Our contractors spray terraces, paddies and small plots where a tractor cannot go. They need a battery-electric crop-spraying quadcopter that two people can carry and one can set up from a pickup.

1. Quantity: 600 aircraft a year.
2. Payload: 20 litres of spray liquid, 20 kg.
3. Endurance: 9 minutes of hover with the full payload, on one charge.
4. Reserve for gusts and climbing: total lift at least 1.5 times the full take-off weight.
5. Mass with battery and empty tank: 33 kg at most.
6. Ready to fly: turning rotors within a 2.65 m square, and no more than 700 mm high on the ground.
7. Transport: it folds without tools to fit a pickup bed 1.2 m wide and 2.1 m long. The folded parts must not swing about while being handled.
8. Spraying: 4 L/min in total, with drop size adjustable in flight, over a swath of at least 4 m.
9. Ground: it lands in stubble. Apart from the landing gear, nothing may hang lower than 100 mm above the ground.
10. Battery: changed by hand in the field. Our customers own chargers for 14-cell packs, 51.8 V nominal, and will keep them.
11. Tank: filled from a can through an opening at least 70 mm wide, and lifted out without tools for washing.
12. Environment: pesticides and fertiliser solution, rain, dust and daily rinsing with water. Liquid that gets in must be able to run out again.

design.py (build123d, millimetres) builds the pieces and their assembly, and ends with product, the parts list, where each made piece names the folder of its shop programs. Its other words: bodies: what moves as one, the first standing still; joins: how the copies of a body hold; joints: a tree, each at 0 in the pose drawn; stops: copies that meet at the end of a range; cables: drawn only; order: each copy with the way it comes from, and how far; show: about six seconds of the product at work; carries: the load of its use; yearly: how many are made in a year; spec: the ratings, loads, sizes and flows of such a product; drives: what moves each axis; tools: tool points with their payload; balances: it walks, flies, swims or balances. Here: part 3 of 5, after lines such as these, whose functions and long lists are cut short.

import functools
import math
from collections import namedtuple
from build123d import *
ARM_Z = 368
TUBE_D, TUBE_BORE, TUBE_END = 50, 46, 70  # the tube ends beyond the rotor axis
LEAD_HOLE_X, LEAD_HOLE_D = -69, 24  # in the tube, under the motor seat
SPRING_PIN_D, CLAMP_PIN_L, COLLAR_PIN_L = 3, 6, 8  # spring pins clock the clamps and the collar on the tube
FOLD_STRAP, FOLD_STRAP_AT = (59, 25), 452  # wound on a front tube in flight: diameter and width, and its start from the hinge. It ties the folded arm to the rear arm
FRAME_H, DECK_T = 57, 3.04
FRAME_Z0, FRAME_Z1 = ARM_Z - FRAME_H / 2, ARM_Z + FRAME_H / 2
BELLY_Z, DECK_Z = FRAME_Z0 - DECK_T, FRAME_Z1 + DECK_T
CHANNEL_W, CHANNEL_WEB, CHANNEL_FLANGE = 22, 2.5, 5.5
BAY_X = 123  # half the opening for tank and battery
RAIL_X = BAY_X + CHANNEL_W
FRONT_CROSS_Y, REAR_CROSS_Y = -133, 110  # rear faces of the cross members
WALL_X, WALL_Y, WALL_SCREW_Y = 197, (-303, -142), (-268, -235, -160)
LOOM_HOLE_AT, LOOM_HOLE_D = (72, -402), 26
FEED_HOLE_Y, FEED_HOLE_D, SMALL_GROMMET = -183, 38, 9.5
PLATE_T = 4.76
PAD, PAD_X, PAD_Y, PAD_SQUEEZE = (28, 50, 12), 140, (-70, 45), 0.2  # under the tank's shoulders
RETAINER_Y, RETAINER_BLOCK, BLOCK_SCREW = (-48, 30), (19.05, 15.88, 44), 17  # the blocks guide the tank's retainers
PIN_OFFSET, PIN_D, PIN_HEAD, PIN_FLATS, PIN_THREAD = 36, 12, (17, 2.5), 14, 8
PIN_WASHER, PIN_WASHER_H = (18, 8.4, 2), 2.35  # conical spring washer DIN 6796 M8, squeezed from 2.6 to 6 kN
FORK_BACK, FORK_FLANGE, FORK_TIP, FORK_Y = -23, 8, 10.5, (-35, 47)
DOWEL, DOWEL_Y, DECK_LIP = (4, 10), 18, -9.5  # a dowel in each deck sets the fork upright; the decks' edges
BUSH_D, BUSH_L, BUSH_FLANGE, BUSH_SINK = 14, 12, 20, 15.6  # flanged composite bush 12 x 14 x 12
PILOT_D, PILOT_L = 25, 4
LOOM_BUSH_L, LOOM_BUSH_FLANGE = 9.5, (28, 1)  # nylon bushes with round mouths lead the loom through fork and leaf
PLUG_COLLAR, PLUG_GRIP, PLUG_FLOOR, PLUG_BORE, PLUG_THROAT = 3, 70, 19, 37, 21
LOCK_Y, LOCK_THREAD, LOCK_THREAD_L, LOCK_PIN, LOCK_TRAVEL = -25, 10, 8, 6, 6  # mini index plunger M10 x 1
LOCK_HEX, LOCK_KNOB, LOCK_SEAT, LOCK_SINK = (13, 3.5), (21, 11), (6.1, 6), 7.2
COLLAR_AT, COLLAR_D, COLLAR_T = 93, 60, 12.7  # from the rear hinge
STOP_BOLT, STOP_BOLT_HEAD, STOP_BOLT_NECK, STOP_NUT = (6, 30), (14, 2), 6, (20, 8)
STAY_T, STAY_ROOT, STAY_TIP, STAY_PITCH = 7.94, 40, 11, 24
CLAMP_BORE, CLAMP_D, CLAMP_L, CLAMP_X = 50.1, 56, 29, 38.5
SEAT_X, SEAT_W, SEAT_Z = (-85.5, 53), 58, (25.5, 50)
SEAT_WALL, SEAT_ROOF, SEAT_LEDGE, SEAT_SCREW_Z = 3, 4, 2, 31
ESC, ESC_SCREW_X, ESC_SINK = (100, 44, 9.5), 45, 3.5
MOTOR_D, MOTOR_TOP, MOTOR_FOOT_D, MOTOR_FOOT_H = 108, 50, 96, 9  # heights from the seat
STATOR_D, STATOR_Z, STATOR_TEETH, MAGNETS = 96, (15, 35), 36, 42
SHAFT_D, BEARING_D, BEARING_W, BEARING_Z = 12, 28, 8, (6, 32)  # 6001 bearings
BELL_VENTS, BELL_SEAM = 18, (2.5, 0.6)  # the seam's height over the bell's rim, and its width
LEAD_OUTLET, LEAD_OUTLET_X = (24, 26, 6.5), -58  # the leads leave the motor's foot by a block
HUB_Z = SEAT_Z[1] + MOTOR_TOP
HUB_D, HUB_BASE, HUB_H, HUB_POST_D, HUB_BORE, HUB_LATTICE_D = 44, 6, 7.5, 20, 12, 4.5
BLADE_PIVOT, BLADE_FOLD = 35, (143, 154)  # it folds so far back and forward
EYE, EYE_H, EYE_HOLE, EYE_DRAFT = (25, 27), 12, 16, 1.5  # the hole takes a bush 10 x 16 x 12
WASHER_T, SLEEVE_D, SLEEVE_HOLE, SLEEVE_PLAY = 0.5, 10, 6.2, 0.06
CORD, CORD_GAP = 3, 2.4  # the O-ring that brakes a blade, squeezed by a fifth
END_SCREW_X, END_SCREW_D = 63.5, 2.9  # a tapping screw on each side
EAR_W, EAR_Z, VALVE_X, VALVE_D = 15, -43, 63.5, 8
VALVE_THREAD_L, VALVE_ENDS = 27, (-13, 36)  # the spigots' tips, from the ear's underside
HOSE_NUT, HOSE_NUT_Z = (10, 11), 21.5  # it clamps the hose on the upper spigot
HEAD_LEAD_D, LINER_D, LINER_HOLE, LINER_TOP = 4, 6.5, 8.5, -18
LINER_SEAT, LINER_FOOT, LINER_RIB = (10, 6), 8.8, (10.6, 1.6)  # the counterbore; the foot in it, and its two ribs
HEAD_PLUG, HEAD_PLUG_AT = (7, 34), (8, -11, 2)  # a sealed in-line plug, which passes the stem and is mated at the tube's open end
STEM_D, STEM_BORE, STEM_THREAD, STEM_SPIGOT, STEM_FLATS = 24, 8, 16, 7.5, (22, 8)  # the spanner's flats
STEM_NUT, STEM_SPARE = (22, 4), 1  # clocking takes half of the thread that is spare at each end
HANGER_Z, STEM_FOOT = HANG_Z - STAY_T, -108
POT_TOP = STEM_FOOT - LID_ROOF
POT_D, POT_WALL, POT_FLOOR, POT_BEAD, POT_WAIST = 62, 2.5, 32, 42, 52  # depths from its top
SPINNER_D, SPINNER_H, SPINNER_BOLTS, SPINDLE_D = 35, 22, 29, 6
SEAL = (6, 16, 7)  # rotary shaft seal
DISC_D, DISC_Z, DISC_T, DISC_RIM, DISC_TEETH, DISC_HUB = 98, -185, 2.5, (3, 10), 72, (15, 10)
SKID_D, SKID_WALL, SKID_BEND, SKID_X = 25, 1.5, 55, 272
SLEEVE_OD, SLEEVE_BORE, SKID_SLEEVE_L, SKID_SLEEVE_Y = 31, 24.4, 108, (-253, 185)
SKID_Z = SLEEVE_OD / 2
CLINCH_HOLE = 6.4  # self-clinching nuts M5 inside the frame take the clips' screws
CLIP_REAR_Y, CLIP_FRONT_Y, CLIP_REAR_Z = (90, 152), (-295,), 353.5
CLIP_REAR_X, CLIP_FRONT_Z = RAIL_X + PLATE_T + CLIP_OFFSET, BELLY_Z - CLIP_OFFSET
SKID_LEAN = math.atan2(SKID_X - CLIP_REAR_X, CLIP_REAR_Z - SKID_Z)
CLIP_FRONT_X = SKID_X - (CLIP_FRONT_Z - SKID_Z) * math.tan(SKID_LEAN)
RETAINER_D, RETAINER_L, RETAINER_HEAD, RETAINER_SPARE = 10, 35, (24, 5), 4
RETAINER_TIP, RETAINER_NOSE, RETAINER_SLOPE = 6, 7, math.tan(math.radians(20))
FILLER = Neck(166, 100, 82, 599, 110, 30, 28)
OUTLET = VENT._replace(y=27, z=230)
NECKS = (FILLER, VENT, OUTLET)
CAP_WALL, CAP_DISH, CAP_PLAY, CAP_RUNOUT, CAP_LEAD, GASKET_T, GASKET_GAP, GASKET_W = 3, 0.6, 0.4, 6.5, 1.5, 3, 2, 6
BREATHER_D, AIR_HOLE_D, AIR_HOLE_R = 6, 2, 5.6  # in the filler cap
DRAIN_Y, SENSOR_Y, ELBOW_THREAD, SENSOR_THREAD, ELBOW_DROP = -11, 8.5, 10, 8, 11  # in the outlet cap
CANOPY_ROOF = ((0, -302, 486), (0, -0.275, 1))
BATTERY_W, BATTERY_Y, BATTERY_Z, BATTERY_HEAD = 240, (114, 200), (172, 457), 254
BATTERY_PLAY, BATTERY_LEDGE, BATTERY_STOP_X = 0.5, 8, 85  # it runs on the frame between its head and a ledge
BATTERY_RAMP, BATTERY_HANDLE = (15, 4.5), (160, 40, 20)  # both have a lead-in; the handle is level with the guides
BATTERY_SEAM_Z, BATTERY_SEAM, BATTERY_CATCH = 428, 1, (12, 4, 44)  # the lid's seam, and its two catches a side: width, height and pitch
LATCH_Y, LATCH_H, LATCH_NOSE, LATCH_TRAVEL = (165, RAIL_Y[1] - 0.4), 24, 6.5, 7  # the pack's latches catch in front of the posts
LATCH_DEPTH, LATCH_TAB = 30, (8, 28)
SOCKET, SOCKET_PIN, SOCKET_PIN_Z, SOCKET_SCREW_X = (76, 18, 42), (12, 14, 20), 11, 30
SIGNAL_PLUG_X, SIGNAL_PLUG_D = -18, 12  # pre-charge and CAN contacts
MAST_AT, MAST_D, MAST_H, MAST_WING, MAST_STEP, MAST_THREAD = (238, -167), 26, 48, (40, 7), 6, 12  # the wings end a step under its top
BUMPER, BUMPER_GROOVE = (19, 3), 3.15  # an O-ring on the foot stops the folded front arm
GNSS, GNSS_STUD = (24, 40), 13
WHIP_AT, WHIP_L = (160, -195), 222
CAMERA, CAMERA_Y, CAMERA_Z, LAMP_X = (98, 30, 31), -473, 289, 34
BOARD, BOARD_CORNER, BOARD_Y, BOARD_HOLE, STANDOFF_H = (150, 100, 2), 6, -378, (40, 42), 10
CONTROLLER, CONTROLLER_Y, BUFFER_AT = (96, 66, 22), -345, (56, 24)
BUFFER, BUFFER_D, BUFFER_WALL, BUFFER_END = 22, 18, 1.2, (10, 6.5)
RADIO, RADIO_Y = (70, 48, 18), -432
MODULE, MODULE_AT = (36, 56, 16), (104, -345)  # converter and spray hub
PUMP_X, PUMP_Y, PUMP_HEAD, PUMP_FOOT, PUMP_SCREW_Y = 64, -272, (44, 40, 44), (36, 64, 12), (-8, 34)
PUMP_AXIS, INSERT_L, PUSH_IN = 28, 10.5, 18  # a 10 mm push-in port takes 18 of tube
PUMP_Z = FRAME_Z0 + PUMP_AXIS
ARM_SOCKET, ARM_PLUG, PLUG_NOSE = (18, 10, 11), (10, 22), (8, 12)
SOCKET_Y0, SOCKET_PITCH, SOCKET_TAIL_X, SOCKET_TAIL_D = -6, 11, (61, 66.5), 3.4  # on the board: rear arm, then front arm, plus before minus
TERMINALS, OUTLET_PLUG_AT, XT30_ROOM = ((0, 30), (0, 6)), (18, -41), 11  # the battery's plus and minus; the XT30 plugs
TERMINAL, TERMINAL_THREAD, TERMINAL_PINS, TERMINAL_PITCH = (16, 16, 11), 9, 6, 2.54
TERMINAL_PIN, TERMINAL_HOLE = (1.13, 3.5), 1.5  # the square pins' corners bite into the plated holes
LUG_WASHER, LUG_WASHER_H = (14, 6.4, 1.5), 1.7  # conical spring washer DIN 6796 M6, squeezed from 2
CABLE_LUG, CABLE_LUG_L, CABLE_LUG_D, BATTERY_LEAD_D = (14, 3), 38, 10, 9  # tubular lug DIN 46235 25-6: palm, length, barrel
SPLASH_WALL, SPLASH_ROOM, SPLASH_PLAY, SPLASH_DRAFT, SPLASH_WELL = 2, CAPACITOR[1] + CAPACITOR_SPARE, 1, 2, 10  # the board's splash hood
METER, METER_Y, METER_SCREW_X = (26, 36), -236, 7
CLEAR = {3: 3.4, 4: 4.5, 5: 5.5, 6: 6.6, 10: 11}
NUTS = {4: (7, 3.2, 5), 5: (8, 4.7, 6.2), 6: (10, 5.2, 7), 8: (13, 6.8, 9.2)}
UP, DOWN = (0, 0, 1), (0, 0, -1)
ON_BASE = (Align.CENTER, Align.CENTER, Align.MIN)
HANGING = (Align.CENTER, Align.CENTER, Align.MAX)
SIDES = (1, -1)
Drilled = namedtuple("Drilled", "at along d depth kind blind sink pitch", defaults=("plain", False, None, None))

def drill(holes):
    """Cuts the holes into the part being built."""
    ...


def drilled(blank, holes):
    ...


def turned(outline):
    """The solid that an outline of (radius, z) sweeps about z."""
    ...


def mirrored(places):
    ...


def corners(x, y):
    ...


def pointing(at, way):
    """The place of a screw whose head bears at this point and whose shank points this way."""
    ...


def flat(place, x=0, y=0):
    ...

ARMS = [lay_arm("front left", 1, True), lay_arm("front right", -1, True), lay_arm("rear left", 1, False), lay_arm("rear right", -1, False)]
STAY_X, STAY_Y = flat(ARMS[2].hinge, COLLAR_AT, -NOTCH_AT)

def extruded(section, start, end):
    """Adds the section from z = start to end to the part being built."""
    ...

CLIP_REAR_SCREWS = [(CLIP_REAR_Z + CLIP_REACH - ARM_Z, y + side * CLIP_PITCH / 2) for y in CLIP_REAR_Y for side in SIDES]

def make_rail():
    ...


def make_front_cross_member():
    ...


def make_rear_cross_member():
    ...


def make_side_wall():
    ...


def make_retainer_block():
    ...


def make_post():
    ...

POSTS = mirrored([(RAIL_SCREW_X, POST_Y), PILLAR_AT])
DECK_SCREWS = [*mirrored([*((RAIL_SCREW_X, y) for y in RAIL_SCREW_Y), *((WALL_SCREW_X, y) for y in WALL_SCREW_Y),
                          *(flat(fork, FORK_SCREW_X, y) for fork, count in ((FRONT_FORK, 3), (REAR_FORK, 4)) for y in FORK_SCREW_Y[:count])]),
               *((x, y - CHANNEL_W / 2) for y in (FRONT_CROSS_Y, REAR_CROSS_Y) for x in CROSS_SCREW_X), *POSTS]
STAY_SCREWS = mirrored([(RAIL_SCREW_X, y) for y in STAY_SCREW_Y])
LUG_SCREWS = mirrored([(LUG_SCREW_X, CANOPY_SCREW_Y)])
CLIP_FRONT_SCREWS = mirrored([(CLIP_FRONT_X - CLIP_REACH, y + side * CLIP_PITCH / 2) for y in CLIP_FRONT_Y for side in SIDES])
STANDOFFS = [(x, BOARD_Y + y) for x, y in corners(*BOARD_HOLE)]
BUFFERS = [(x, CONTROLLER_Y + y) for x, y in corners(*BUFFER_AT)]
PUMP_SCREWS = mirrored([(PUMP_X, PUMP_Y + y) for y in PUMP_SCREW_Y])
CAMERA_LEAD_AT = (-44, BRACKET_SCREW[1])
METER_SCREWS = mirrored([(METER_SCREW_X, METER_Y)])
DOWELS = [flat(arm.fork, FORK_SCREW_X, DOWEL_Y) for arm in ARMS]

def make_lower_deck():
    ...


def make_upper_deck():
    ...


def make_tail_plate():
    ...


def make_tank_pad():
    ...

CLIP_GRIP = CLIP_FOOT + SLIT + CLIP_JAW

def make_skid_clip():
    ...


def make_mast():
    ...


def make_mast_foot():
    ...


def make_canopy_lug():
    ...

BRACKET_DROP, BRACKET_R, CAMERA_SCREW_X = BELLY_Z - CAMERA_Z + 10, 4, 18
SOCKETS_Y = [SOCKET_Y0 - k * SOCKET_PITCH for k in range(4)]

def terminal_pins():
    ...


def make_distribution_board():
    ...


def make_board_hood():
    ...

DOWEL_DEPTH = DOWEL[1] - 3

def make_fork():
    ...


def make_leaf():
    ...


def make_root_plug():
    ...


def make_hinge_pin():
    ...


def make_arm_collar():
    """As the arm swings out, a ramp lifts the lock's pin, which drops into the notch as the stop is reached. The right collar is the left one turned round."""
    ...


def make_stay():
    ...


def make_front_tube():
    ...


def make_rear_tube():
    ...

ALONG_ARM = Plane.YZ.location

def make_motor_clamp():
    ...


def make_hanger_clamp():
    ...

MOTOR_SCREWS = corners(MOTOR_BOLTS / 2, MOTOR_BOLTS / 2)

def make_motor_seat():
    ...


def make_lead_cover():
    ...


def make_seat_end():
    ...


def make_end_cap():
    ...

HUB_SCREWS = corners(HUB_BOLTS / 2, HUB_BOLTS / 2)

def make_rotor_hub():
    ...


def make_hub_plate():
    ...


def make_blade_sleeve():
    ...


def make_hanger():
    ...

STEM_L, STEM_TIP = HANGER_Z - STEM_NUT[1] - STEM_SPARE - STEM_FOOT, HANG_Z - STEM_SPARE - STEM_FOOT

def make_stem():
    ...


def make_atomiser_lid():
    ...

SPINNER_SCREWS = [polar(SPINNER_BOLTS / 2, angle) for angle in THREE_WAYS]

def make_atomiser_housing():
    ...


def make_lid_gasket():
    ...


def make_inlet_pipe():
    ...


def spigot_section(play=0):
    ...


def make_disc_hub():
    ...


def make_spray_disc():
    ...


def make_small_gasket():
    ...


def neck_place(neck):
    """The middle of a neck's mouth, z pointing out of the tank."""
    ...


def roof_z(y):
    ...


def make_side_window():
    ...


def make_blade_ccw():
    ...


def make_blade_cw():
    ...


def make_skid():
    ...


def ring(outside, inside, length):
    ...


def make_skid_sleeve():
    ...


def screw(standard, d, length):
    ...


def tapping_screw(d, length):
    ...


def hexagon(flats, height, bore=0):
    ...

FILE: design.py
def lock_nut(d):
    flats, body, height = NUTS[d]
    with BuildPart() as nut:
        add(hexagon(flats, body, d))
        add(ring(flats - 0.6, d, height))
    return nut.part


def make_tank_retainer():
    r, tip = RETAINER_D / 2, RETAINER_TIP / 2
    with BuildPart() as retainer:
        add(knurled_head(*RETAINER_HEAD))
        add(turned([(0, 0), (r, 0), (r, (r - tip) / RETAINER_SLOPE - RETAINER_L), (tip, -RETAINER_L), (0, -RETAINER_L)]))
        fillet(retainer.edges().group_by(Axis.Z)[0], 1)
    return retainer.part


def make_stop_bolt():
    (d, length), (head, high) = STOP_BOLT, STOP_BOLT_HEAD
    with BuildPart() as bolt:
        add(turned([(0, high), (head / 2 - 3, high), (head / 2, high / 2), (head / 2, 0), (d / 2 - 0.5, 0), (d / 2 - 0.5, -STOP_BOLT_NECK), (d / 2, -STOP_BOLT_NECK), (d / 2, -length), (0, -length)]))
        add(block((d, d, STOP_BOLT_NECK), 0.6, HANGING))
    return bolt.part


def knurled_head(d, high):
    with BuildPart() as head:
        Cylinder(d / 2, high, align=ON_BASE)
        chamfer(head.edges().filter_by(GeomType.CIRCLE), 0.5)
    return head.part


def make_stop_nut():
    return drilled(knurled_head(*STOP_NUT), [Drilled((0, 0, 0), UP, STOP_BOLT[0], STOP_NUT[1] + 1)])


def make_bush():
    return turned([(PIN_D / 2, 1), (BUSH_FLANGE / 2, 1), (BUSH_FLANGE / 2, 0), (BUSH_D / 2, 0), (BUSH_D / 2, 1.6 - BUSH_L), (BUSH_D / 2 - 0.2, 1 - BUSH_L), (PIN_D / 2, 1 - BUSH_L)])


HEXAGON_STANDOFF_M = 4  # thread, major diameter
HEXAGON_STANDOFF_L = 10  # length
HEXAGON_STANDOFF_AF = 7  # width across flats
HEXAGON_STANDOFF_DEPTH = 5.0  # thread depth from each end; half of L where it runs right through


def make_standoff():
    up = (Align.CENTER, Align.CENTER, Align.MIN)
    with BuildPart() as standoff:
        Cylinder(0.59 * HEXAGON_STANDOFF_AF, HEXAGON_STANDOFF_L, align=up)
        chamfer(standoff.edges().filter_by(GeomType.CIRCLE), 0.08 * HEXAGON_STANDOFF_AF)  # turned ends, which cut the hexagon's corners
        with BuildSketch():
            RegularPolygon(HEXAGON_STANDOFF_AF / 2, 6, major_radius=False, rotation=30)
        extrude(amount=HEXAGON_STANDOFF_L, mode=Mode.INTERSECT)
        with Locations((0, 0, 0), (0, 0, HEXAGON_STANDOFF_L - HEXAGON_STANDOFF_DEPTH)):
            Cylinder(HEXAGON_STANDOFF_M / 2, HEXAGON_STANDOFF_DEPTH, align=up, mode=Mode.SUBTRACT)  # threads, at their major diameter
    return standoff.part


def o_ring(bore, cord):
    with BuildPart() as part:
        Torus((bore + cord) / 2, cord / 2)
    return part.part


def spring_washer(size, height):
    outside, inside, thick = size
    return turned([(outside / 2, 0), (outside / 2, thick), (inside / 2 + 1, height), (inside / 2, height), (inside / 2, height - thick), (outside / 2 - 1, 0)])


def make_dowel():
    with BuildPart() as pin:
        Cylinder(DOWEL[0] / 2, DOWEL[1], align=ON_BASE)
        chamfer(pin.edges().filter_by(GeomType.CIRCLE), 0.4)
    return pin.part


def spring_pin(length):
    """ISO 8752, as it sits in its hole."""
    with BuildPart() as pin:
        add(ring(SPRING_PIN_D, 0.6 * SPRING_PIN_D, length))
        Box(SPRING_PIN_D, 0.4, length, align=(Align.MIN, Align.CENTER, Align.MIN), mode=Mode.SUBTRACT)
    return pin.part


def make_clinch_nut():
    return turned([(2.5, -0.9), (CLINCH_HOLE / 2, -0.9), (CLINCH_HOLE / 2, 0), (4.35, 0), (4.35, 2), (2.5, 2)])


def make_loom_bush():
    (flange, thick), bore = LOOM_BUSH_FLANGE, PLUG_THROAT / 2
    with BuildPart() as bush:
        add(turned([(bore, thick), (flange / 2, thick), (flange / 2, 0), (PILOT_D / 2, 0), (PILOT_D / 2, -LOOM_BUSH_L), (bore, -LOOM_BUSH_L)]))
        fillet(bush.edges().filter_by(GeomType.CIRCLE).group_by(SortBy.RADIUS)[0], 1.7)
    return bush.part


LINER_Z = STEM_FOOT + STEM_TIP - LINER_SEAT[1]


def make_lead_liner():
    """Its ribs press 0.3 into the seat, which the foot fills to 85 %."""
    (rib_d, rib_w), foot, bore, top = LINER_RIB, LINER_FOOT / 2, HEAD_LEAD_D / 2, LINER_TOP - LINER_Z
    ribs = [point for z in (1.5, 4) for point in ((foot, z - rib_w / 2), (rib_d / 2, z), (foot, z + rib_w / 2))]
    return turned([(bore, 0), (foot, 0), *ribs, (foot, LINER_SEAT[1]), (LINER_D / 2, LINER_SEAT[1]), (LINER_D / 2, top - 3), (bore + 0.6, top), (bore, top)])

def make_head_plug():
    (d, length), r = HEAD_PLUG, HEAD_LEAD_D / 2 + 0.5
    return turned([(0, 0), (r, 0), (d / 2, 6), (d / 2, length - 6), (r, length), (0, length)])


def make_tube_grommet():
    """Bent to the tube, whose axis is x; the membrane that the leads pierce is left out"""
    with BuildPart() as lips:
        for outside, inside, d in ((TUBE_D + 2.4, TUBE_D, LEAD_HOLE_D + 5), (TUBE_D, TUBE_BORE, LEAD_HOLE_D), (TUBE_BORE, TUBE_BORE - 2.4, LEAD_HOLE_D + 5)):
            with BuildPart():
                add(ring(outside, inside, 2 * d).moved(Pos(-d, 0, 0) * ALONG_ARM))
                Cylinder(d / 2, TUBE_D, align=ON_BASE, mode=Mode.INTERSECT)
        Cylinder(LEAD_HOLE_D / 2 - 2, TUBE_D, align=ON_BASE, mode=Mode.SUBTRACT)
    return lips.part


def make_cable_lug():
    """Its palm lies on z = 0; the barrel points to +x."""
    width, thick = CABLE_LUG
    with BuildPart() as lug:
        with BuildSketch():
            Circle(width / 2)
            Rectangle(width, width, align=(Align.MIN, Align.CENTER))
            Circle(3.2, mode=Mode.SUBTRACT)
        extrude(amount=thick)
        add(turned([(0, 12), (CABLE_LUG_D / 2, 12), (CABLE_LUG_D / 2, CABLE_LUG_L), (0, CABLE_LUG_L)]).moved(Pos(0, 0, CABLE_LUG_D / 2 + 0.3) * ALONG_ARM))
    return lug.part


def make_power_terminal():
    with BuildPart() as terminal:
        add(block(TERMINAL, 0.5))
        with terminal_pins():
            Box(TERMINAL_PIN[0], *TERMINAL_PIN, align=HANGING)
        drill([Drilled((0, 0, TERMINAL[2]), DOWN, 6, TERMINAL_THREAD, "flat", True)])
    return terminal.part


def make_arm_socket():
    """Its mouth is on x = 0, at the board's edge."""
    with BuildPart() as socket:
        add(block(ARM_SOCKET, 1, (Align.MAX, Align.CENTER, Align.MIN)))
        with Locations(*((x - BOARD[0] / 2, 0) for x in SOCKET_TAIL_X)):
            Cylinder(SOCKET_TAIL_D / 2, BOARD[2] + 1.5, align=HANGING)
        drill([Drilled((0, 0, ARM_SOCKET[2] / 2), (-1, 0, 0), *PLUG_NOSE, "flat", True)])
    return socket.part


def make_arm_plug():
    (d, length), (nose_d, nose_l) = ARM_PLUG, PLUG_NOSE
    return turned([(0, -nose_l), (nose_d / 2 - 0.5, -nose_l), (nose_d / 2, 0.5 - nose_l), (nose_d / 2, 0), (d / 2, 0), (d / 2, length - 6), (d / 2 - 1.5, length), (0, length)])


def make_buffer():
    """A bulb between two ends, each with a threaded insert."""
    (end_d, end_h), bulb = BUFFER_END, BUFFER / 2 - BUFFER_END[1] + BUFFER_WALL
    with BuildPart() as buffer:
        Cylinder(end_d / 2, BUFFER, align=ON_BASE)
        for wall, mode in ((0, Mode.ADD), (BUFFER_WALL, Mode.SUBTRACT)):
            with BuildSketch(Plane.XZ):
                with Locations((0, BUFFER / 2)):
                    RectangleRounded(BUFFER_D - 2 * wall, 2 * (bulb - wall), (BUFFER_D - end_d) / 2 - wall)
                split(bisect_by=Plane.YZ)
            revolve(axis=Axis.Z, mode=mode)
        drill([Drilled((0, 0, z), along, 4, end_h + 1, "flat") for z, along in ((0, UP), (BUFFER, DOWN))])
    return buffer.part


def grommet(hole, wall):
    r, (lip, lip_t, sleeve) = hole / 2, (3, 1.5, 2) if hole > 20 else (1.8, 1, 1.5)
    return turned([(r - sleeve, -lip_t), (r + lip, -lip_t), (r + lip, 0), (r, 0), (r, wall), (r + lip, wall), (r + lip, wall + lip_t), (r - sleeve, wall + lip_t)])


def block(size, radius, align=ON_BASE):
    with BuildPart() as part:
        Box(*size, align=align)
        fillet(part.edges().filter_by(Axis.Z), radius)
    return part.part


# ======== Bought units
def make_lock_body():
    """Its hexagon bears on z = 0."""
    with BuildPart() as body:
        add(hexagon(*LOCK_HEX))
        add(turned([(0, -LOCK_THREAD_L), (LOCK_THREAD / 2, -LOCK_THREAD_L), (LOCK_THREAD / 2, LOCK_HEX[1] + LOCK_TRAVEL + 1), (0, LOCK_HEX[1] + LOCK_TRAVEL + 1)]))
        Cylinder(LOCK_PIN / 2 + 0.02, 4 * LOCK_THREAD_L, mode=Mode.SUBTRACT)
    return body.part


def make_lock_plunger():
    r, tip, rim, skirt, top = LOCK_PIN / 2 - 0.015, -LOCK_THREAD_L - LOCK_TRAVEL, LOCK_KNOB[0] / 2, LOCK_HEX[1], LOCK_HEX[1] + LOCK_KNOB[1]
    hollow = [(LOCK_THREAD / 2 + 0.1, skirt), (LOCK_THREAD / 2 + 0.1, skirt + LOCK_TRAVEL + 1.2), (r, skirt + LOCK_TRAVEL + 1.2)]
    return turned([(0, top), (rim - 2, top), (rim, top - 1.5), (rim, top - 4), (rim - 3, top - 6.5), (rim - 3, skirt), *hollow, (r, tip + 0.8), (r - 0.8, tip), (0, tip)])


BELL_Z, BELL_WALL, MAGNET_T = MOTOR_FOOT_H + 1, 2.5, 3


def make_motor_stator():
    """Foot, bearing tube and laminated stack."""
    tube_r = BEARING_D / 2 + 3
    with BuildPart() as stator:
        add(turned([(BEARING_D / 2 - 2, 0), (SEAT_W / 2 - 1, 0), (MOTOR_FOOT_D / 2, MOTOR_FOOT_H - 3), (MOTOR_FOOT_D / 2, MOTOR_FOOT_H), (tube_r, MOTOR_FOOT_H),
                    (tube_r, BEARING_Z[1] + BEARING_W), (BEARING_D / 2, BEARING_Z[1] + BEARING_W), (BEARING_D / 2, BEARING_Z[1]), (BEARING_D / 2 - 2, BEARING_Z[1]),
                    (BEARING_D / 2 - 2, BEARING_Z[0] + BEARING_W), (BEARING_D / 2, BEARING_Z[0] + BEARING_W), (BEARING_D / 2, 0)][1:]))
        add(block(LEAD_OUTLET, 2, (Align.MIN, Align.CENTER, Align.MAX)).moved(Pos(LEAD_OUTLET_X, 0, MOTOR_FOOT_H - 0.5)))
        with BuildSketch(Plane.XY.offset(STATOR_Z[0])):
            Circle(STATOR_D / 2 - 14)
            Circle(STATOR_D / 2 - 19, mode=Mode.SUBTRACT)
            with PolarLocations(STATOR_D / 2 - 7.5, STATOR_TEETH):
                Rectangle(14.6, 5.4)
            with PolarLocations(tube_r + 6, 6):
                Rectangle(14, 4)
        extrude(amount=STATOR_Z[1] - STATOR_Z[0])
        drill([Drilled((x, y, 0), UP, 4, MOTOR_FOOT_H - 1.5, "flat", True) for x, y in MOTOR_SCREWS])
    return stator.part


def make_motor_bearing():
    return ring(BEARING_D, SHAFT_D + 0.06, BEARING_W)


def make_motor_rotor():
    """Bell with its magnets and shaft; the shaft's end is the hub's pilot."""
    r, under, pilot = MOTOR_D / 2, MOTOR_TOP - 4, HUB_BORE / 2 - 0.02
    with BuildPart() as rotor:
        add(turned([(0, 2), (SHAFT_D / 2 + 2, 2), (SHAFT_D / 2 + 2, BEARING_Z[0] - 0.1), (SHAFT_D / 2, BEARING_Z[0] - 0.1), (SHAFT_D / 2, BEARING_Z[1] + BEARING_W + 0.1),
                    (SHAFT_D / 2 + 2, BEARING_Z[1] + BEARING_W + 0.1), (SHAFT_D / 2 + 2, under - 4), (HUB_D / 2, under - 4), (HUB_D / 2 + 4, under), (r - BELL_WALL - 2, under),
                    (r - BELL_WALL, under - 2), (r - BELL_WALL, BELL_Z), (r, BELL_Z), (r, MOTOR_TOP - 3), (r - 2.5, MOTOR_TOP - 0.5), (HUB_D / 2 + 2, MOTOR_TOP), (pilot, MOTOR_TOP),
                    (pilot, MOTOR_TOP + HUB_BASE - 0.5), (pilot - 0.5, MOTOR_TOP + HUB_BASE), (0, MOTOR_TOP + HUB_BASE)]))
        with Locations((0, 0, STATOR_Z[0])):
            with PolarLocations(r - BELL_WALL - MAGNET_T / 2 + 0.25, MAGNETS):
                Box(MAGNET_T - 0.2, 5.5, STATOR_Z[1] - STATOR_Z[0], align=ON_BASE)
        add(ring(MOTOR_D + 1, MOTOR_D - BELL_SEAM[1], BELL_SEAM[1]).moved(Pos(0, 0, BELL_Z + BELL_SEAM[0])), mode=Mode.SUBTRACT)
        with Locations((0, 0, MOTOR_TOP - 2.6)):
            with PolarLocations(r - 2, BELL_VENTS):
                Box(6.5, 13, 3.4, mode=Mode.SUBTRACT)
        drill([Drilled((x, y, MOTOR_TOP), DOWN, 4, 7.5, "flat", True) for x, y in HUB_SCREWS])
    return rotor.part


def make_speed_controller():
    return drilled(block(ESC, 3, HANGING), [Drilled((side * ESC_SCREW_X, 0, -ESC[2]), UP, d, depth, "flat") for side in SIDES for d, depth in ((6.5, ESC_SINK), (CLEAR[3], ESC[2] + 1))])


SPINNER_FOOT = 7
SPINDLE_END = DISC_Z - (POT_TOP - POT_FLOOR)  # the disc's underside, from the motor's foot


def make_spinner_stator():
    with BuildPart() as stator:
        add(turned([(SPINDLE_D / 2 + 0.03, 0), (SPINNER_D / 2, 0), (SPINNER_D / 2, SPINNER_FOOT), (7, SPINNER_FOOT), (7, SPINNER_FOOT + 3), (14, SPINNER_FOOT + 3),
                    (14, SPINNER_H - 6), (7, SPINNER_H - 6), (7, SPINNER_H - 3.1), (SPINDLE_D / 2 + 0.03, SPINNER_H - 3.1)]))
        drill([Drilled((x, y, 0), UP, 3, SPINNER_FOOT - 0.5, "flat", True) for x, y in SPINNER_SCREWS])
    return stator.part


def make_spinner_rotor():
    r, shoulder = SPINNER_D / 2, SPINDLE_END + DISC_HUB[1]
    with BuildPart() as rotor:
        add(turned([(0, SPINNER_H), (r - 2, SPINNER_H), (r, SPINNER_H - 2), (r, SPINNER_FOOT + 1), (14.4, SPINNER_FOOT + 1), (14.4, SPINNER_H - 3), (SPINDLE_D / 2, SPINNER_H - 3),
                    (SPINDLE_D / 2, shoulder), (0, shoulder)]))
        extruded(spigot_section(), SPINDLE_END + 0.5, shoulder)
        with Locations((0, 0, SPINDLE_END - 7)):
            Cylinder(2, 7.5, align=ON_BASE)
    return rotor.part


def make_drip_valve():
    """Its hexagon bears on z = 0; a barbed spigot for 6 x 4 hose at each end."""
    low, high = VALVE_ENDS
    with BuildPart() as valve:
        add(turned([(1.5, low), (1.9, low), (2.6, low + 3), (2.1, low + 3), (2.6, low + 6), (2.1, low + 6), (2.1, 0), (VALVE_D / 2, 0), (VALVE_D / 2, VALVE_THREAD_L),
                    (2.1, VALVE_THREAD_L), (2.1, high - 3), (2.5, high - 3), (1.9, high), (1.5, high)]))
        add(hexagon(10, 4, 3).moved(Pos(0, 0, -4)))
    return valve.part


def make_hose_nut():
    r, high = HOSE_NUT[0] / 2, HOSE_NUT[1]
    return turned([(VALVE_D / 2, 0), (r, 0), (r, high - 1), (r - 1, high), (3.1, high), (3.1, high - 2), (VALVE_D / 2, high - 3)])


BATTERY_SIDE = BAY_X - BATTERY_PLAY


def latch_sketch():
    """The pack's side on x = 0: a ramped nose, and a tab that stands out behind, beside the handle."""
    (front, catch), (tab_t, tab_l) = LATCH_Y, LATCH_TAB
    with BuildSketch() as sketch:
        Polygon((-LATCH_DEPTH, front), (0, front), (LATCH_NOSE, catch - 1.5), (LATCH_NOSE, catch), (tab_t - LATCH_DEPTH, catch),
                (tab_t - LATCH_DEPTH, BATTERY_Y[1] + tab_l), (-LATCH_DEPTH, BATTERY_Y[1] + tab_l), align=None)
    return sketch.sketch


def make_battery_latch():
    with BuildPart() as latch:
        extrude(latch_sketch(), amount=LATCH_H / 2, both=True)
    return latch.part


def make_battery():
    width, (front, back), (bottom, top) = BATTERY_W, BATTERY_Y, BATTERY_Z
    middle, ledge, (ramp_l, ramp_h) = (front + back) / 2, BELLY_Z - BATTERY_PLAY, BATTERY_RAMP
    with BuildPart() as battery:
        with BuildSketch(Plane.XY.offset(bottom)):
            with Locations((0, middle)):
                RectangleRounded(width, back - front, 7)
            with Locations(*mirrored([(width / 2, middle + 2)])):
                RectangleRounded(16, 36, 4, mode=Mode.SUBTRACT)
            with Locations((0, front)):
                RectangleRounded(width - 56, 10, 4, mode=Mode.SUBTRACT)
        extrude(amount=ledge - bottom)
        with Locations((0, middle, ledge)):
            add(block((BATTERY_HEAD, back - front, BATTERY_LEDGE), 5, HANGING))
        with Locations((0, middle, DECK_Z)):
            add(block((BATTERY_HEAD, back - front, 26), 5))
        with Locations((0, middle - 4, DECK_Z)):
            add(block((BATTERY_HEAD, back - front - 8, top - DECK_Z), 5))
        with BuildSketch(Plane.YZ):
            Polygon((front, ledge - ramp_h), (front + ramp_l, ledge), (front + ramp_l, DECK_Z), (front, DECK_Z + ramp_h), align=None)
        extrude(amount=BATTERY_HEAD / 2, both=True, mode=Mode.SUBTRACT)
        with Locations((0, middle, ledge - ramp_h)):
            add(block((2 * BATTERY_SIDE, back - front, DECK_Z - ledge + 2 * ramp_h), 7))
        with Locations(*((side * BATTERY_STOP_X, front, ARM_Z) for side in SIDES)):
            Box(30, 2 * (front - REAR_CROSS_Y), 40)  # stops against the cross member
        with Locations(*((x, y, top - 18) for x, y in mirrored([(BATTERY_HEAD / 2, middle - 2)]))):
            Box(8, 40, 11, mode=Mode.SUBTRACT)  # finger grips
        with BuildSketch(Plane.XY.offset(BATTERY_SEAM_Z)):
            with Locations((0, middle - 4)):
                Rectangle(BATTERY_HEAD + 2, back - front)
                RectangleRounded(BATTERY_HEAD - 2 * BATTERY_SEAM, back - front - 8 - 2 * BATTERY_SEAM, 4, mode=Mode.SUBTRACT)
        extrude(amount=BATTERY_SEAM, mode=Mode.SUBTRACT)
        with Locations(*((x, middle - 4 + y, BATTERY_SEAM_Z) for x, y in corners(BATTERY_HEAD / 2, BATTERY_CATCH[2] / 2))):
            Box(2 * BATTERY_SEAM, *BATTERY_CATCH[:2], align=HANGING, mode=Mode.SUBTRACT)
        with BuildSketch(Plane.XY.offset(ARM_Z)):
            with Locations((0, back)):
                RectangleRounded(BATTERY_HANDLE[0], 2 * BATTERY_HANDLE[1], 16)
                RectangleRounded(BATTERY_HANDLE[0] - 24, 2 * BATTERY_HANDLE[1] - 24, 6, mode=Mode.SUBTRACT)
        extrude(amount=BATTERY_HANDLE[2] / 2, both=True)
        with BuildSketch(Plane.XY.offset(ARM_Z)):  # the latches' pockets
            floor = BATTERY_SIDE - LATCH_DEPTH - LATCH_TRAVEL
            with Locations((floor, LATCH_Y[0] - 0.1)):
                Rectangle(BAY_X - floor, LATCH_Y[1] - LATCH_Y[0] + 0.2, align=Align.MIN)
                Rectangle(LATCH_TAB[0] + LATCH_TRAVEL, back - LATCH_Y[0] + 1, align=Align.MIN)
            mirror(about=Plane.YZ)
        extrude(amount=LATCH_H / 2 + 0.1, both=True, mode=Mode.SUBTRACT)
        drill([Drilled((0, front, ARM_Z + side * SOCKET_PIN_Z), (0, 1, 0), SOCKET_PIN[0], 16, "flat", True) for side in SIDES])
        drill([Drilled((SIGNAL_PLUG_X, front, ARM_Z), (0, 1, 0), SIGNAL_PLUG_D, 16, "flat", True, SIGNAL_PLUG_D + 3)])
    return battery.part


SOCKET_FACE, SOCKET_COLLAR = REAR_CROSS_Y - CHANNEL_WEB, 5.5


def make_battery_socket():
    """Its leads are potted in at the sides; the signal plug is longer than the power pins, so that the pre-charge makes first."""
    with BuildPart() as socket:
        add(block(SOCKET, 2, (Align.CENTER, Align.MAX, Align.CENTER)))
        with Locations(*((0, 0, side * SOCKET_PIN_Z) for side in SIDES)):
            Cylinder(SOCKET_PIN[0] / 2 + 1.8, SOCKET_COLLAR, rotation=(-90, 0, 0), align=ON_BASE)  # insulate the pins from the frame
        with Locations((SIGNAL_PLUG_X, 0, 0)):
            Cylinder(SIGNAL_PLUG_D / 2 - 0.2, SOCKET_PIN[2] + 2, rotation=(-90, 0, 0), align=ON_BASE)
        drill([Drilled((0, SOCKET_COLLAR, side * SOCKET_PIN_Z), (0, -1, 0), SOCKET_PIN[0], SOCKET_PIN[1] + SOCKET_COLLAR, "flat", True) for side in SIDES])
        drill([Drilled((SIGNAL_PLUG_X + x, SOCKET_PIN[2] + 2, z), (0, -1, 0), 2, 8, "flat", True) for x, z in corners(2, 2)])
        drill([Drilled((side * SOCKET_SCREW_X, 0, 0), (0, -1, 0), 4, 10, "flat", True) for side in SIDES])
    return socket.part


def make_socket_contact():
    """The pin along +z, its crimp barrel behind."""
    d, barrel, pin = SOCKET_PIN
    return turned([(0, -barrel), (d / 2, -barrel), (d / 2, pin - 1), (d / 2 - 1, pin), (0, pin)])


def make_gnss_antenna():
    r, high = GNSS[0] / 2, GNSS[1]
    return turned([(0, high), (r - 1.5, high), (r, high - 1.5), (r, 0), (MAST_THREAD / 2, 0), (MAST_THREAD / 2, -GNSS_STUD), (0, -GNSS_STUD)])


def make_whip_aerial():
    return turned([(0, 13), (3, 13), (3, 0), (6, 0), (6, -18), (5, -20), (2.2, 2 - WHIP_L), (1.2, -WHIP_L), (0, -WHIP_L)])


CAMERA_EYES = [(0, 10), (LAMP_X, 9), (-LAMP_X, 9)]  # x and radius


def make_camera():
    """Its back on y = 0."""
    with BuildPart() as camera:
        with BuildSketch(Plane.XZ):
            RectangleRounded(CAMERA[0], CAMERA[2], 11)
        extrude(amount=CAMERA[1])
        chamfer(camera.edges().group_by(Axis.Y)[0], 1.5)
        drill([Drilled((x, -CAMERA[1], 0), (0, 1, 0), 2 * r, 3, "flat", True) for x, r in CAMERA_EYES])
        drill([Drilled((side * CAMERA_SCREW_X, 0, 0), (0, -1, 0), 4, 9, "flat", True) for side in SIDES])
    return camera.part


def camera_glass(radius):
    return turned([(0, 0), (radius, 0), (radius, 2), (radius * 0.6, 3), (0, 3.4)])


def make_flight_controller():
    length, width, high = CONTROLLER
    with BuildPart() as unit:
        add(block((length, width, high - 6), 5))
        with Locations(*((0, k * 7, high - 6) for k in range(-4, 5))):
            Box(length - 14, 2, 6, align=ON_BASE)  # fins
        with BuildSketch():
            with Locations((0, BUFFER_AT[1]), (0, -BUFFER_AT[1])):
                SlotCenterToCenter(2 * BUFFER_AT[0], 14)
        extrude(amount=3)
        drill([Drilled((x, y, 3), DOWN, CLEAR[4], 4) for x, y in corners(*BUFFER_AT)])
    return unit.part


def make_radio():
    with BuildPart() as unit:
        add(block(RADIO, 4))
        with Locations((0, 0, RADIO[2])):
            Cylinder(17, 3, align=HANGING, mode=Mode.SUBTRACT)
            Cylinder(6, 3, align=HANGING)
            with PolarLocations(11, 7):
                Box(13, 1.5, 3, align=HANGING)  # fan guard
    return unit.part


def make_module():
    return block(MODULE, 4)


PUMP_BELL_Y = PUMP_HEAD[1] / 2 + 32


def make_pump():
    """Valve head on the origin, crank case and stator toward +y, a port on each side. The head fits either way round: each pump's inlet faces the feed tee"""
    width, depth, high = PUMP_HEAD
    with BuildPart() as pump:
        with BuildSketch(Plane.XZ.offset(-depth / 2)):
            RectangleRounded(width, high, 8)
        extrude(amount=depth)
        add(turned([(0, 0), (20, 0), (20, PUMP_BELL_Y - 1), (15, PUMP_BELL_Y - 1), (15, PUMP_BELL_Y + 18), (3, PUMP_BELL_Y + 18), (3, PUMP_BELL_Y), (0, PUMP_BELL_Y)]).moved(Rot(-90, 0, 0)))
        with Locations((0, sum(PUMP_SCREW_Y) / 2, -PUMP_AXIS)):
            add(block(PUMP_FOOT, 3))
        Cylinder(8, width + 12, rotation=(0, 90, 0))
        drill([Drilled((side * (width / 2 + 6), 0, 0), (-side, 0, 0), 10, PUSH_IN, "flat", True) for side in SIDES])
        drill([Drilled((0, y, -PUMP_AXIS), UP, 4, INSERT_L, "flat", True) for y in PUMP_SCREW_Y])
    return pump.part


def make_pump_rotor():
    with BuildPart() as rotor:
        add(turned([(0, 1), (2.97, 1), (2.97, 18.1), (15.4, 18.1), (15.4, 0), (19, 0), (19, 20), (17, 22), (0, 22)]))
        with Locations((0, 0, 22)):
            with PolarLocations(10, 5):
                Cylinder(3, 4, align=HANGING, mode=Mode.SUBTRACT)
    return rotor.part


def push_tee(body_d, run, shoulder, stem, bore):
    """The run along x; past its shoulder, the stem goes into a 10 mm port along -z."""
    with BuildPart() as tee:
        Cylinder(body_d / 2, run, rotation=(0, 90, 0))
        Cylinder(body_d / 2 - 1, shoulder, align=HANGING)
        Cylinder(5, shoulder + stem, align=HANGING)
        Cylinder(bore / 2, run, rotation=(0, 90, 0), mode=Mode.SUBTRACT)
        Cylinder(min(bore / 2 - 0.5, 3.5), shoulder + stem, align=HANGING, mode=Mode.SUBTRACT)
    return tee.part


TEE_STEM, FEED_TEE_RUN, FEED_TEE_THREAD = 12, 44, 8
FEED_TEE_STEM = METER_Y - METER[1] / 2 - PUMP_Y
PUMP_PORT_X = PUMP_X - PUMP_HEAD[0] / 2 - 6
FEED_TUBE_X = (FEED_TEE_RUN / 2 - PUSH_IN, PUMP_PORT_X + PUSH_IN)


def make_flow_meter():
    """The flow runs toward -y; it stands on its foot."""
    with BuildPart() as meter:
        Cylinder(8, METER[1], rotation=(90, 0, 0))
        with Locations((0, 0, FRAME_Z0 - PUMP_Z)):
            Cylinder(METER[0] / 2, PUMP_Z - FRAME_Z0 + 14, align=ON_BASE)
        Cylinder(5, METER[1], rotation=(90, 0, 0), mode=Mode.SUBTRACT)
        drill([Drilled((side * METER_SCREW_X, 0, FRAME_Z0 - PUMP_Z), UP, 4, INSERT_L, "flat", True) for side in SIDES])
    return meter.part


CAP_FLOOR = CAP_WALL - CAP_DISH
ELBOW_REACH, ELBOW_BORE, STRAINER_NUT, SENSOR_REACH = 8, 6.4, 6, 10
COUPLING_L, COUPLING_D, HOSE_PLUG, HOSE_PLUG_L = 34, 17, (9.5, 14), 20  # the coupling's socket, and the plug's nose and barb
SENSOR_PLUG, SENSOR_SOCKET_Z = (5, 5), -3.5  # an M5 circular connector


def make_outlet_elbow():
    """Its hexagon bears on z = 0."""
    with BuildPart() as elbow:
        Cylinder(ELBOW_THREAD / 2, ELBOW_REACH, align=ON_BASE)
        add(hexagon(13, 4).moved(Pos(0, 0, -4)))
        Cylinder(6, ELBOW_DROP + 6, align=HANGING)
        add(turned([(0, 0), (5.5, 0), (5.5, 9), (COUPLING_D / 2, 12), (COUPLING_D / 2, COUPLING_L), (0, COUPLING_L)]).moved(Pos(0, 0, -ELBOW_DROP) * Rot(90, 0, 0)))
        with Locations((COUPLING_D / 2, 6 - COUPLING_L, -ELBOW_DROP)):
            Box(6, 10, 9)  # thumb latch
        drill([Drilled((0, 0, ELBOW_REACH), DOWN, ELBOW_BORE, ELBOW_REACH + ELBOW_DROP + 3.5, "flat", True),
               *(Drilled((0, -COUPLING_L, -ELBOW_DROP), (0, 1, 0), d, depth, "flat", True) for d, depth in ((ELBOW_BORE, COUPLING_L), HOSE_PLUG))])
    return elbow.part


def make_hose_plug():
    r, bore = HOSE_PLUG[0] / 2, ELBOW_BORE / 2
    return turned([(bore, -HOSE_PLUG[1]), (r, -HOSE_PLUG[1]), (r, 0), (7, 0), (7, 4), (3.9, 4), (3.9, HOSE_PLUG_L - 10), (4.5, HOSE_PLUG_L - 10),
                   (3.9, HOSE_PLUG_L - 5), (4.5, HOSE_PLUG_L - 5), (3.7, HOSE_PLUG_L), (bore, HOSE_PLUG_L)])


def make_sensor_plug():
    """A right-angle plug; its lead leaves toward -x. Its coupling screw is drawn in one with it"""
    with BuildPart() as plug:
        Cylinder(SENSOR_PLUG[0] / 2, SENSOR_PLUG[1], align=ON_BASE)
        Cylinder(4.5, 8, align=HANGING)
        with Locations((0, 0, -4.5)):
            Cylinder(3, 12, rotation=(0, -90, 0), align=ON_BASE)
    return plug.part


def make_strainer():
    """Its foot is the elbow's nut."""
    with BuildPart() as strainer:
        add(turned([(ELBOW_THREAD / 2, 0), (7, 0), (7, 26), (0, 26), (0, 25.5), (6.5, 25.5), (6.5, STRAINER_NUT), (ELBOW_THREAD / 2, STRAINER_NUT)]))
        with Locations((0, 0, STRAINER_NUT + 1)):
            with PolarLocations(7, 4):
                Box(6, 7, 17, align=ON_BASE, mode=Mode.SUBTRACT)  # the mesh's windows
    return strainer.part


def make_level_sensor():
    r = SENSOR_THREAD / 2
    socket = [(0, SENSOR_SOCKET_Z), (SENSOR_PLUG[0] / 2, SENSOR_SOCKET_Z), (SENSOR_PLUG[0] / 2, -SENSOR_REACH)]
    return turned([*socket, (r, -SENSOR_REACH), (r, 0), (8, 0), (8, 4), (r, 4), (r, 30), (11, 30), (12, 33), (12, 49), (11, 52), (r, 52), (r, 80), (6, 80), (6, 82), (0, 82)])


def make_filler_screen():
    """The mesh is drawn as a closed wall"""
    r = FILLER.mouth / 2
    return turned([(r + 2.5, 0), (r + 2.5, 1.4), (r - 1.3, 1.4), (r - 6.6, -49.4), (0, -49.4), (0, -50), (r - 6, -50), (r - 0.3, 0)])


def make_breather():
    """Its bead lies on the cap; its skirt covers the air holes from inside."""
    r = BREATHER_D / 2
    return turned([(0, 2), (r - 0.5, 2), (r + 1, 0), (r, 0), (r, -CAP_FLOOR), (AIR_HOLE_R + 2.4, -CAP_FLOOR), (r + 1, -CAP_FLOOR - 1.6), (0, -CAP_FLOOR - 2)])


STATUS_LAMP = (36, 14, 5)


def make_status_lamp():
    return block(STATUS_LAMP, 2, HANGING)


# ======== Places
def arm_tube_place(arm):
    return arm.motor * Pos(-arm.length, 0, 0)


def pin_place(arm, z):
    return Pos(*flat(arm.hinge, 0, PIN_OFFSET), z)


def fork_lock_place(arm):
    """Under the fork. It locks a front arm open, and a rear arm folded."""
    return Pos(*flat(arm.fork, 0, LOCK_Y), FRAME_Z0) * Rot(180, 0, 0)


def stay_lock_place(arm):
    return Pos(arm.side * STAY_X, STAY_Y, DECK_Z + STAY_T)


def collar_place(arm):
    return arm_tube_place(arm) * Pos(COLLAR_AT, 0, 0) * Rot(0, 0, 0 if arm.side > 0 else 180) * Pos(-COLLAR_T / 2, 0, 0) * ALONG_ARM


def hub_place(arm):
    x, y = flat(arm.motor)
    return Pos(x, y, ARM_Z + HUB_Z) * Rot(0, 0, math.degrees(math.atan2(y, x)) + 90)


def blade_places(arms, z=0):
    """On the hub's posts, two an arm."""
    return [hub_place(arm) * Rot(0, 0, turn) * Pos(BLADE_PIVOT, 0, HUB_H + z) for arm in arms for turn in (0, 180)]


def on_motors(*places):
    return [arm.motor * place for arm in ARMS for place in places]


def skid_place(side):
    up = Vector(-side * math.sin(SKID_LEAN), 0, math.cos(SKID_LEAN))
    return Plane((side * SKID_X, 0, SKID_Z), x_dir=(0, 1, 0), z_dir=Vector(0, 1, 0).cross(up)).location


def framed(origin, x, y):
    """The place with these x and y directions."""
    return Plane(origin, x_dir=x, z_dir=Vector(x).cross(Vector(y))).location


def lengthwise(x, side):
    """A channel that runs along the aircraft, its web outward."""
    return Plane((side * x, 0, ARM_Z), x_dir=(side, 0, 0), z_dir=(0, 1, 0)).location


def on_roof(y, lift):
    return Plane((0, y, roof_z(y)), x_dir=(1, 0, 0), z_dir=CANOPY_ROOF[1]).offset(lift).location


CW_ARMS, CCW_ARMS = [arm for arm in ARMS if arm.spin < 0], [arm for arm in ARMS if arm.spin > 0]
SPINNER_Z = POT_TOP - POT_FLOOR
OUTLET_Z = OUTLET.z - GASKET_GAP - CAP_FLOOR  # the outlet cap's underside
LOCK_PLACES = [*map(fork_lock_place, ARMS), *map(stay_lock_place, ARMS[2:])]
RETAINERS = [(side, y) for side in SIDES for y in RETAINER_Y]
COUPLING_AT = (0, OUTLET.y + DRAIN_Y - COUPLING_L, OUTLET_Z - ELBOW_DROP)
SENSOR_END = (0, OUTLET.y + SENSOR_Y, OUTLET_Z + CAP_FLOOR - SENSOR_REACH)
BOARD_Z = FRAME_Z0 + STANDOFF_H
TEE_X = PUMP_X + PUMP_HEAD[0] / 2 + 6 + TEE_STEM
CAP_PLACE = {neck: neck_place(neck) * Pos(0, 0, GASKET_GAP + CAP_WALL - neck.cap_h) for neck in NECKS}
GASKET_PLACE = {neck: neck_place(neck) * Pos(0, 0, GASKET_GAP - GASKET_T) for neck in NECKS}
BOARD_TOP = BOARD_Z + BOARD[2]
TERMINAL_TOP, PLUG_Z = BOARD_TOP + TERMINAL[2], BOARD_TOP + ARM_SOCKET[2] / 2
ARM_SOCKETS = [Pos(arm.side * BOARD[0] / 2, BOARD_Y + SOCKETS_Y[2 * arm.front + pole], BOARD_TOP) * Rot(0, 0, 90 - 90 * arm.side) for arm in ARMS for pole in (0, 1)]

if __name__ == "__main__":
    rail, wall, post, fork, leaf, plug, pin = make_rail(), make_side_wall(), make_post(), make_fork(), make_leaf(), make_root_plug(), make_hinge_pin()
    tail_plate, tank_pad, retainer_block, clip, skid, sleeve = make_tail_plate(), make_tank_pad(), make_retainer_block(), make_skid_clip(), make_skid(), make_skid_sleeve()
    mast, mast_foot, lug, collar, stay, bush, loom_bush = make_mast(), make_mast_foot(), make_canopy_lug(), make_arm_collar(), make_stay(), make_bush(), make_loom_bush()
    lock_body, lock_plunger, latch, dowel, clinch_nut = make_lock_body(), make_lock_plunger(), make_battery_latch(), make_dowel(), make_clinch_nut()
    front_tube, rear_tube, motor_clamp, hanger_clamp, seat = make_front_tube(), make_rear_tube(), make_motor_clamp(), make_hanger_clamp(), make_motor_seat()
    lead_cover, seat_end, end_cap, hub, hub_plate, blade_sleeve = make_lead_cover(), make_seat_end(), make_end_cap(), make_rotor_hub(), make_hub_plate(), make_blade_sleeve()
    blade_cw, blade_ccw, hanger, stem, lid, housing = make_blade_cw(), make_blade_ccw(), make_hanger(), make_stem(), make_atomiser_lid(), make_atomiser_housing()
    inlet, disc, stator, rotor, bearing, esc = make_inlet_pipe(), make_spray_disc(), make_motor_stator(), make_motor_rotor(), make_motor_bearing(), make_speed_controller()
    spinner_stator, spinner_rotor, valve, side_window = make_spinner_stator(), make_spinner_rotor(), make_drip_valve(), make_side_window()
    pump, pump_rotor, gnss, small_gasket, buffer, contact = make_pump(), make_pump_rotor(), make_gnss_antenna(), make_small_gasket(), make_buffer(), make_socket_contact()
    loom_grommet, wall_grommet, phase_grommet = grommet(LOOM_HOLE_D, DECK_T), grommet(SMALL_GROMMET, CHANNEL_WEB), grommet(SMALL_GROMMET, SEAT_ROOF)
    arm_tee, lamp_glass, standoff = push_tee(13, 38, TEE_STEM, PUSH_IN, 6), camera_glass(CAMERA_EYES[1][1]), make_standoff()

    ptfe_washer, nylon_washer, pin_washer, seal = ring(20, 10.5, WASHER_T), ring(7, 3.2, 0.5), spring_washer(PIN_WASHER, PIN_WASHER_H), ring(SEAL[1], SEAL[0], SEAL[2])
    blade_ring, blade_bush, bumper, liner = o_ring(SLEEVE_D, CORD), ring(EYE_HOLE, SLEEVE_D, EYE_H), o_ring(*BUMPER), make_lead_liner()
    lid_gasket, tube_grommet, hose_nut, clamp_pin, collar_pin = make_lid_gasket(), make_tube_grommet(), make_hose_nut(), spring_pin(CLAMP_PIN_L), spring_pin(COLLAR_PIN_L)
    nut4, nut6, nut8, retainer = lock_nut(4), lock_nut(6), lock_nut(PIN_THREAD), make_tank_retainer()
    lid_screw, boss_screw, end_screw = tapping_screw(2.9, 16), tapping_screw(3.5, 16), tapping_screw(END_SCREW_D, 6.5)
    terminal, lug_washer, arm_plug, stop_bolt, stop_nut = make_power_terminal(), spring_washer(LUG_WASHER, LUG_WASHER_H), make_arm_plug(), make_stop_bolt(), make_stop_nut()
    stem_nut, head_plug, disc_hub = hexagon(*STEM_NUT, STEM_THREAD), make_head_plug(), make_disc_hub()
    fold_strap = ring(FOLD_STRAP[0], CLAMP_BORE, FOLD_STRAP[1])
    arm_socket, cable_lug, feed_tube = make_arm_socket(), make_cable_lug(), ring(10, 6.5, FEED_TUBE_X[1] - FEED_TUBE_X[0])
    button, cap_head = functools.partial(screw, "ISO7380"), functools.partial(screw, "ISO4762")
    assembly = Compound(children=[
        Location((0, 0, BELLY_Z)) * make_lower_deck(),  # Lower deck-1
        Location((0, 0, FRAME_Z1)) * make_upper_deck(),  # Upper deck-1
        *[lengthwise(RAIL_X, side) * rail for side in SIDES],  # Rail
        *[lengthwise(WALL_X, side) * wall for side in SIDES],  # Side wall
        framed((0, FRONT_CROSS_Y, ARM_Z), (0, 1, 0), UP) * make_front_cross_member(),  # Front cross member-1
        framed((0, REAR_CROSS_Y, ARM_Z), (0, 1, 0), UP) * make_rear_cross_member(),  # Rear cross member-1
        *[Pos(x, y, ARM_Z) * post for x, y in POSTS],  # Post
        *[arm.fork * Plane.XZ.rotated((180, 0, 0)).location * fork for arm in ARMS],  # Fork
        *[Pos(x, y, z) * dowel for z in (FRAME_Z0 + DOWEL_DEPTH - DOWEL[1], FRAME_Z1 - DOWEL_DEPTH) for x, y in DOWELS],  # Fork dowel
        *[arm.fork * pointing((FORK_BACK, 0, 0), (1, 0, 0)) * loom_bush for arm in ARMS],  # Fork loom bush
        *[pointing((x, y, BELLY_Z), UP) * button(5, 10) for x, y in DECK_SCREWS + STAY_SCREWS + LUG_SCREWS],  # Belly screw
        *[Pos(x, y, DECK_Z) * button(5, 10) for x, y in DECK_SCREWS],  # Deck screw
        *[framed((side * STAY_X, STAY_Y, DECK_Z + (STAY_T if side < 0 else 0)), (side, 0, 0), (0, 1, 0)) * stay for side in SIDES],  # Stay
        *[Pos(x, y, DECK_Z + STAY_T) * button(5, 16) for x, y in STAY_SCREWS],  # Stay screw
        *[Pos(x, y, DECK_Z) * tank_pad for x, y in mirrored([(PAD_X, y) for y in PAD_Y])],  # Tank pad
        *[framed((side * (RAIL_X + PLATE_T / 2) + PLATE_T / 2, 0, ARM_Z), UP, (0, 1, 0)) * tail_plate for side in SIDES],  # Tail plate
        *[skid_place(side) * skid for side in SIDES],  # Skid
        *[Plane((side * SKID_X, y - SKID_SLEEVE_L / 2, SKID_Z), z_dir=(0, 1, 0)).location * sleeve for side in SIDES for y in SKID_SLEEVE_Y],  # Skid sleeve
        *[framed((side * CLIP_FRONT_X, y, CLIP_FRONT_Z), (-side, 0, 0), UP) * clip for side in SIDES for y in CLIP_FRONT_Y],  # Skid clip
        *[framed((side * CLIP_REAR_X, y, CLIP_REAR_Z), UP, (-side, 0, 0)) * clip for side in SIDES for y in CLIP_REAR_Y],  # Skid clip
        *[Pos(x, y, FRAME_Z0) * clinch_nut for x, y in CLIP_FRONT_SCREWS],  # Deck nut
        *[pointing((side * (RAIL_X - CHANNEL_WEB), y, ARM_Z + z), (side, 0, 0)) * clinch_nut for side in SIDES for z, y in CLIP_REAR_SCREWS],  # Rail nut
        *[pointing((x, y, BELLY_Z - CLIP_GRIP), UP) * cap_head(5, 25) for x, y in CLIP_FRONT_SCREWS],  # Front clip screw
        *[pointing((side * (RAIL_X + PLATE_T + CLIP_GRIP), y, ARM_Z + z), (-side, 0, 0)) * cap_head(5, 30) for side in SIDES for z, y in CLIP_REAR_SCREWS],  # Rear clip screw
        Location() * make_battery(),  # Battery-1
        *[Pos(side * BATTERY_SIDE, 0, ARM_Z) * Rot(0, 0 if side > 0 else 180, 0) * latch for side in SIDES],  # Battery latch
        Pos(0, SOCKET_FACE, ARM_Z) * make_battery_socket(),  # Battery socket-1
        *[pointing((0, SOCKET_FACE, ARM_Z + side * SOCKET_PIN_Z), (0, -1, 0)) * contact for side in SIDES],  # Socket contact
        *[pointing((side * SOCKET_SCREW_X, REAR_CROSS_Y, ARM_Z), (0, -1, 0)) * button(4, 10) for side in SIDES],  # Socket screw
        *[Pos(x, y, FRAME_Z0) * standoff for x, y in STANDOFFS],  # Standoff
        *[pointing((x, y, BELLY_Z), UP) * button(4, 8) for x, y in STANDOFFS],  # Standoff screw
        Pos(0, BOARD_Y, BOARD_Z) * make_distribution_board(),  # Distribution board-1
        *[place * arm_socket for place in ARM_SOCKETS],  # Arm socket
        *[place * Pos(0, 0, ARM_SOCKET[2] / 2) * ALONG_ARM * arm_plug for place in ARM_SOCKETS],  # Arm plug
        *[Pos(x, BOARD_Y + y, BOARD_TOP) * terminal for x, y in TERMINALS],  # Power terminal
        *[Pos(x, BOARD_Y + y, TERMINAL_TOP) * cable_lug for x, y in TERMINALS],  # Cable lug
        *[Pos(x, BOARD_Y + y, TERMINAL_TOP + CABLE_LUG[1]) * lug_washer for x, y in TERMINALS],  # Terminal washer
        *[Pos(x, BOARD_Y + y, TERMINAL_TOP + CABLE_LUG[1] + LUG_WASHER_H) * button(6, 12) for x, y in TERMINALS],  # Terminal screw
        Pos(0, BOARD_Y, BOARD_TOP) * make_board_hood(),  # Board hood-1
        *[Pos(x, y, BOARD_TOP + SPLASH_WALL) * button(4, 8) for x, y in STANDOFFS],  # Board screw
        *[Pos(side * PUMP_X, PUMP_Y, PUMP_Z) * pump for side in SIDES],  # Pump
        *[Pos(side * PUMP_X, PUMP_Y + PUMP_BELL_Y, PUMP_Z) * Rot(-90, 0, 0) * pump_rotor for side in SIDES],  # Pump rotor
        *[pointing((x, y, BELLY_Z), UP) * button(4, 12) for x, y in PUMP_SCREWS],  # Pump screw
        *[Plane((side * TEE_X, PUMP_Y, PUMP_Z), x_dir=(0, 1, 0), z_dir=(side, 0, 0)).location * arm_tee for side in SIDES],  # Arm tee
        Pos(0, METER_Y, PUMP_Z) * make_flow_meter(),  # Flow meter-1
        *[pointing((x, y, BELLY_Z), UP) * button(4, 12) for x, y in METER_SCREWS],  # Meter screw
        Plane((0, PUMP_Y, PUMP_Z), x_dir=(1, 0, 0), z_dir=(0, -1, 0)).location * push_tee(17, FEED_TEE_RUN, FEED_TEE_STEM, FEED_TEE_THREAD, 10),  # Feed tee-1
        *[Plane((side * FEED_TUBE_X[0], PUMP_Y, PUMP_Z), z_dir=(side, 0, 0)).location * feed_tube for side in SIDES],  # Feed tube
        *[Pos(x, y, DECK_Z) * buffer for x, y in BUFFERS],  # Buffer
        *[pointing((x, y, FRAME_Z1), UP) * button(4, 8) for x, y in BUFFERS],  # Buffer screw
        Pos(0, CONTROLLER_Y, DECK_Z + BUFFER) * make_flight_controller(),  # Flight controller-1
        *[Pos(x, y, DECK_Z + BUFFER + 3) * button(4, 8) for x, y in BUFFERS],  # Controller screw
        Pos(0, RADIO_Y, DECK_Z) * make_radio(),  # Radio-1
        Pos(*MODULE_AT, DECK_Z) * make_module(),  # Converter-1
        Pos(-MODULE_AT[0], MODULE_AT[1], DECK_Z) * make_module(),  # Spray hub-1
        *[Pos(x, y, FRAME_Z1) * loom_grommet for x, y in mirrored([LOOM_HOLE_AT])],  # Loom grommet
        Pos(0, FEED_HOLE_Y, BELLY_Z) * grommet(FEED_HOLE_D, DECK_T),  # Feed grommet-1
        Pos(*CAMERA_LEAD_AT, BELLY_Z) * grommet(SMALL_GROMMET, DECK_T),  # Camera grommet-1
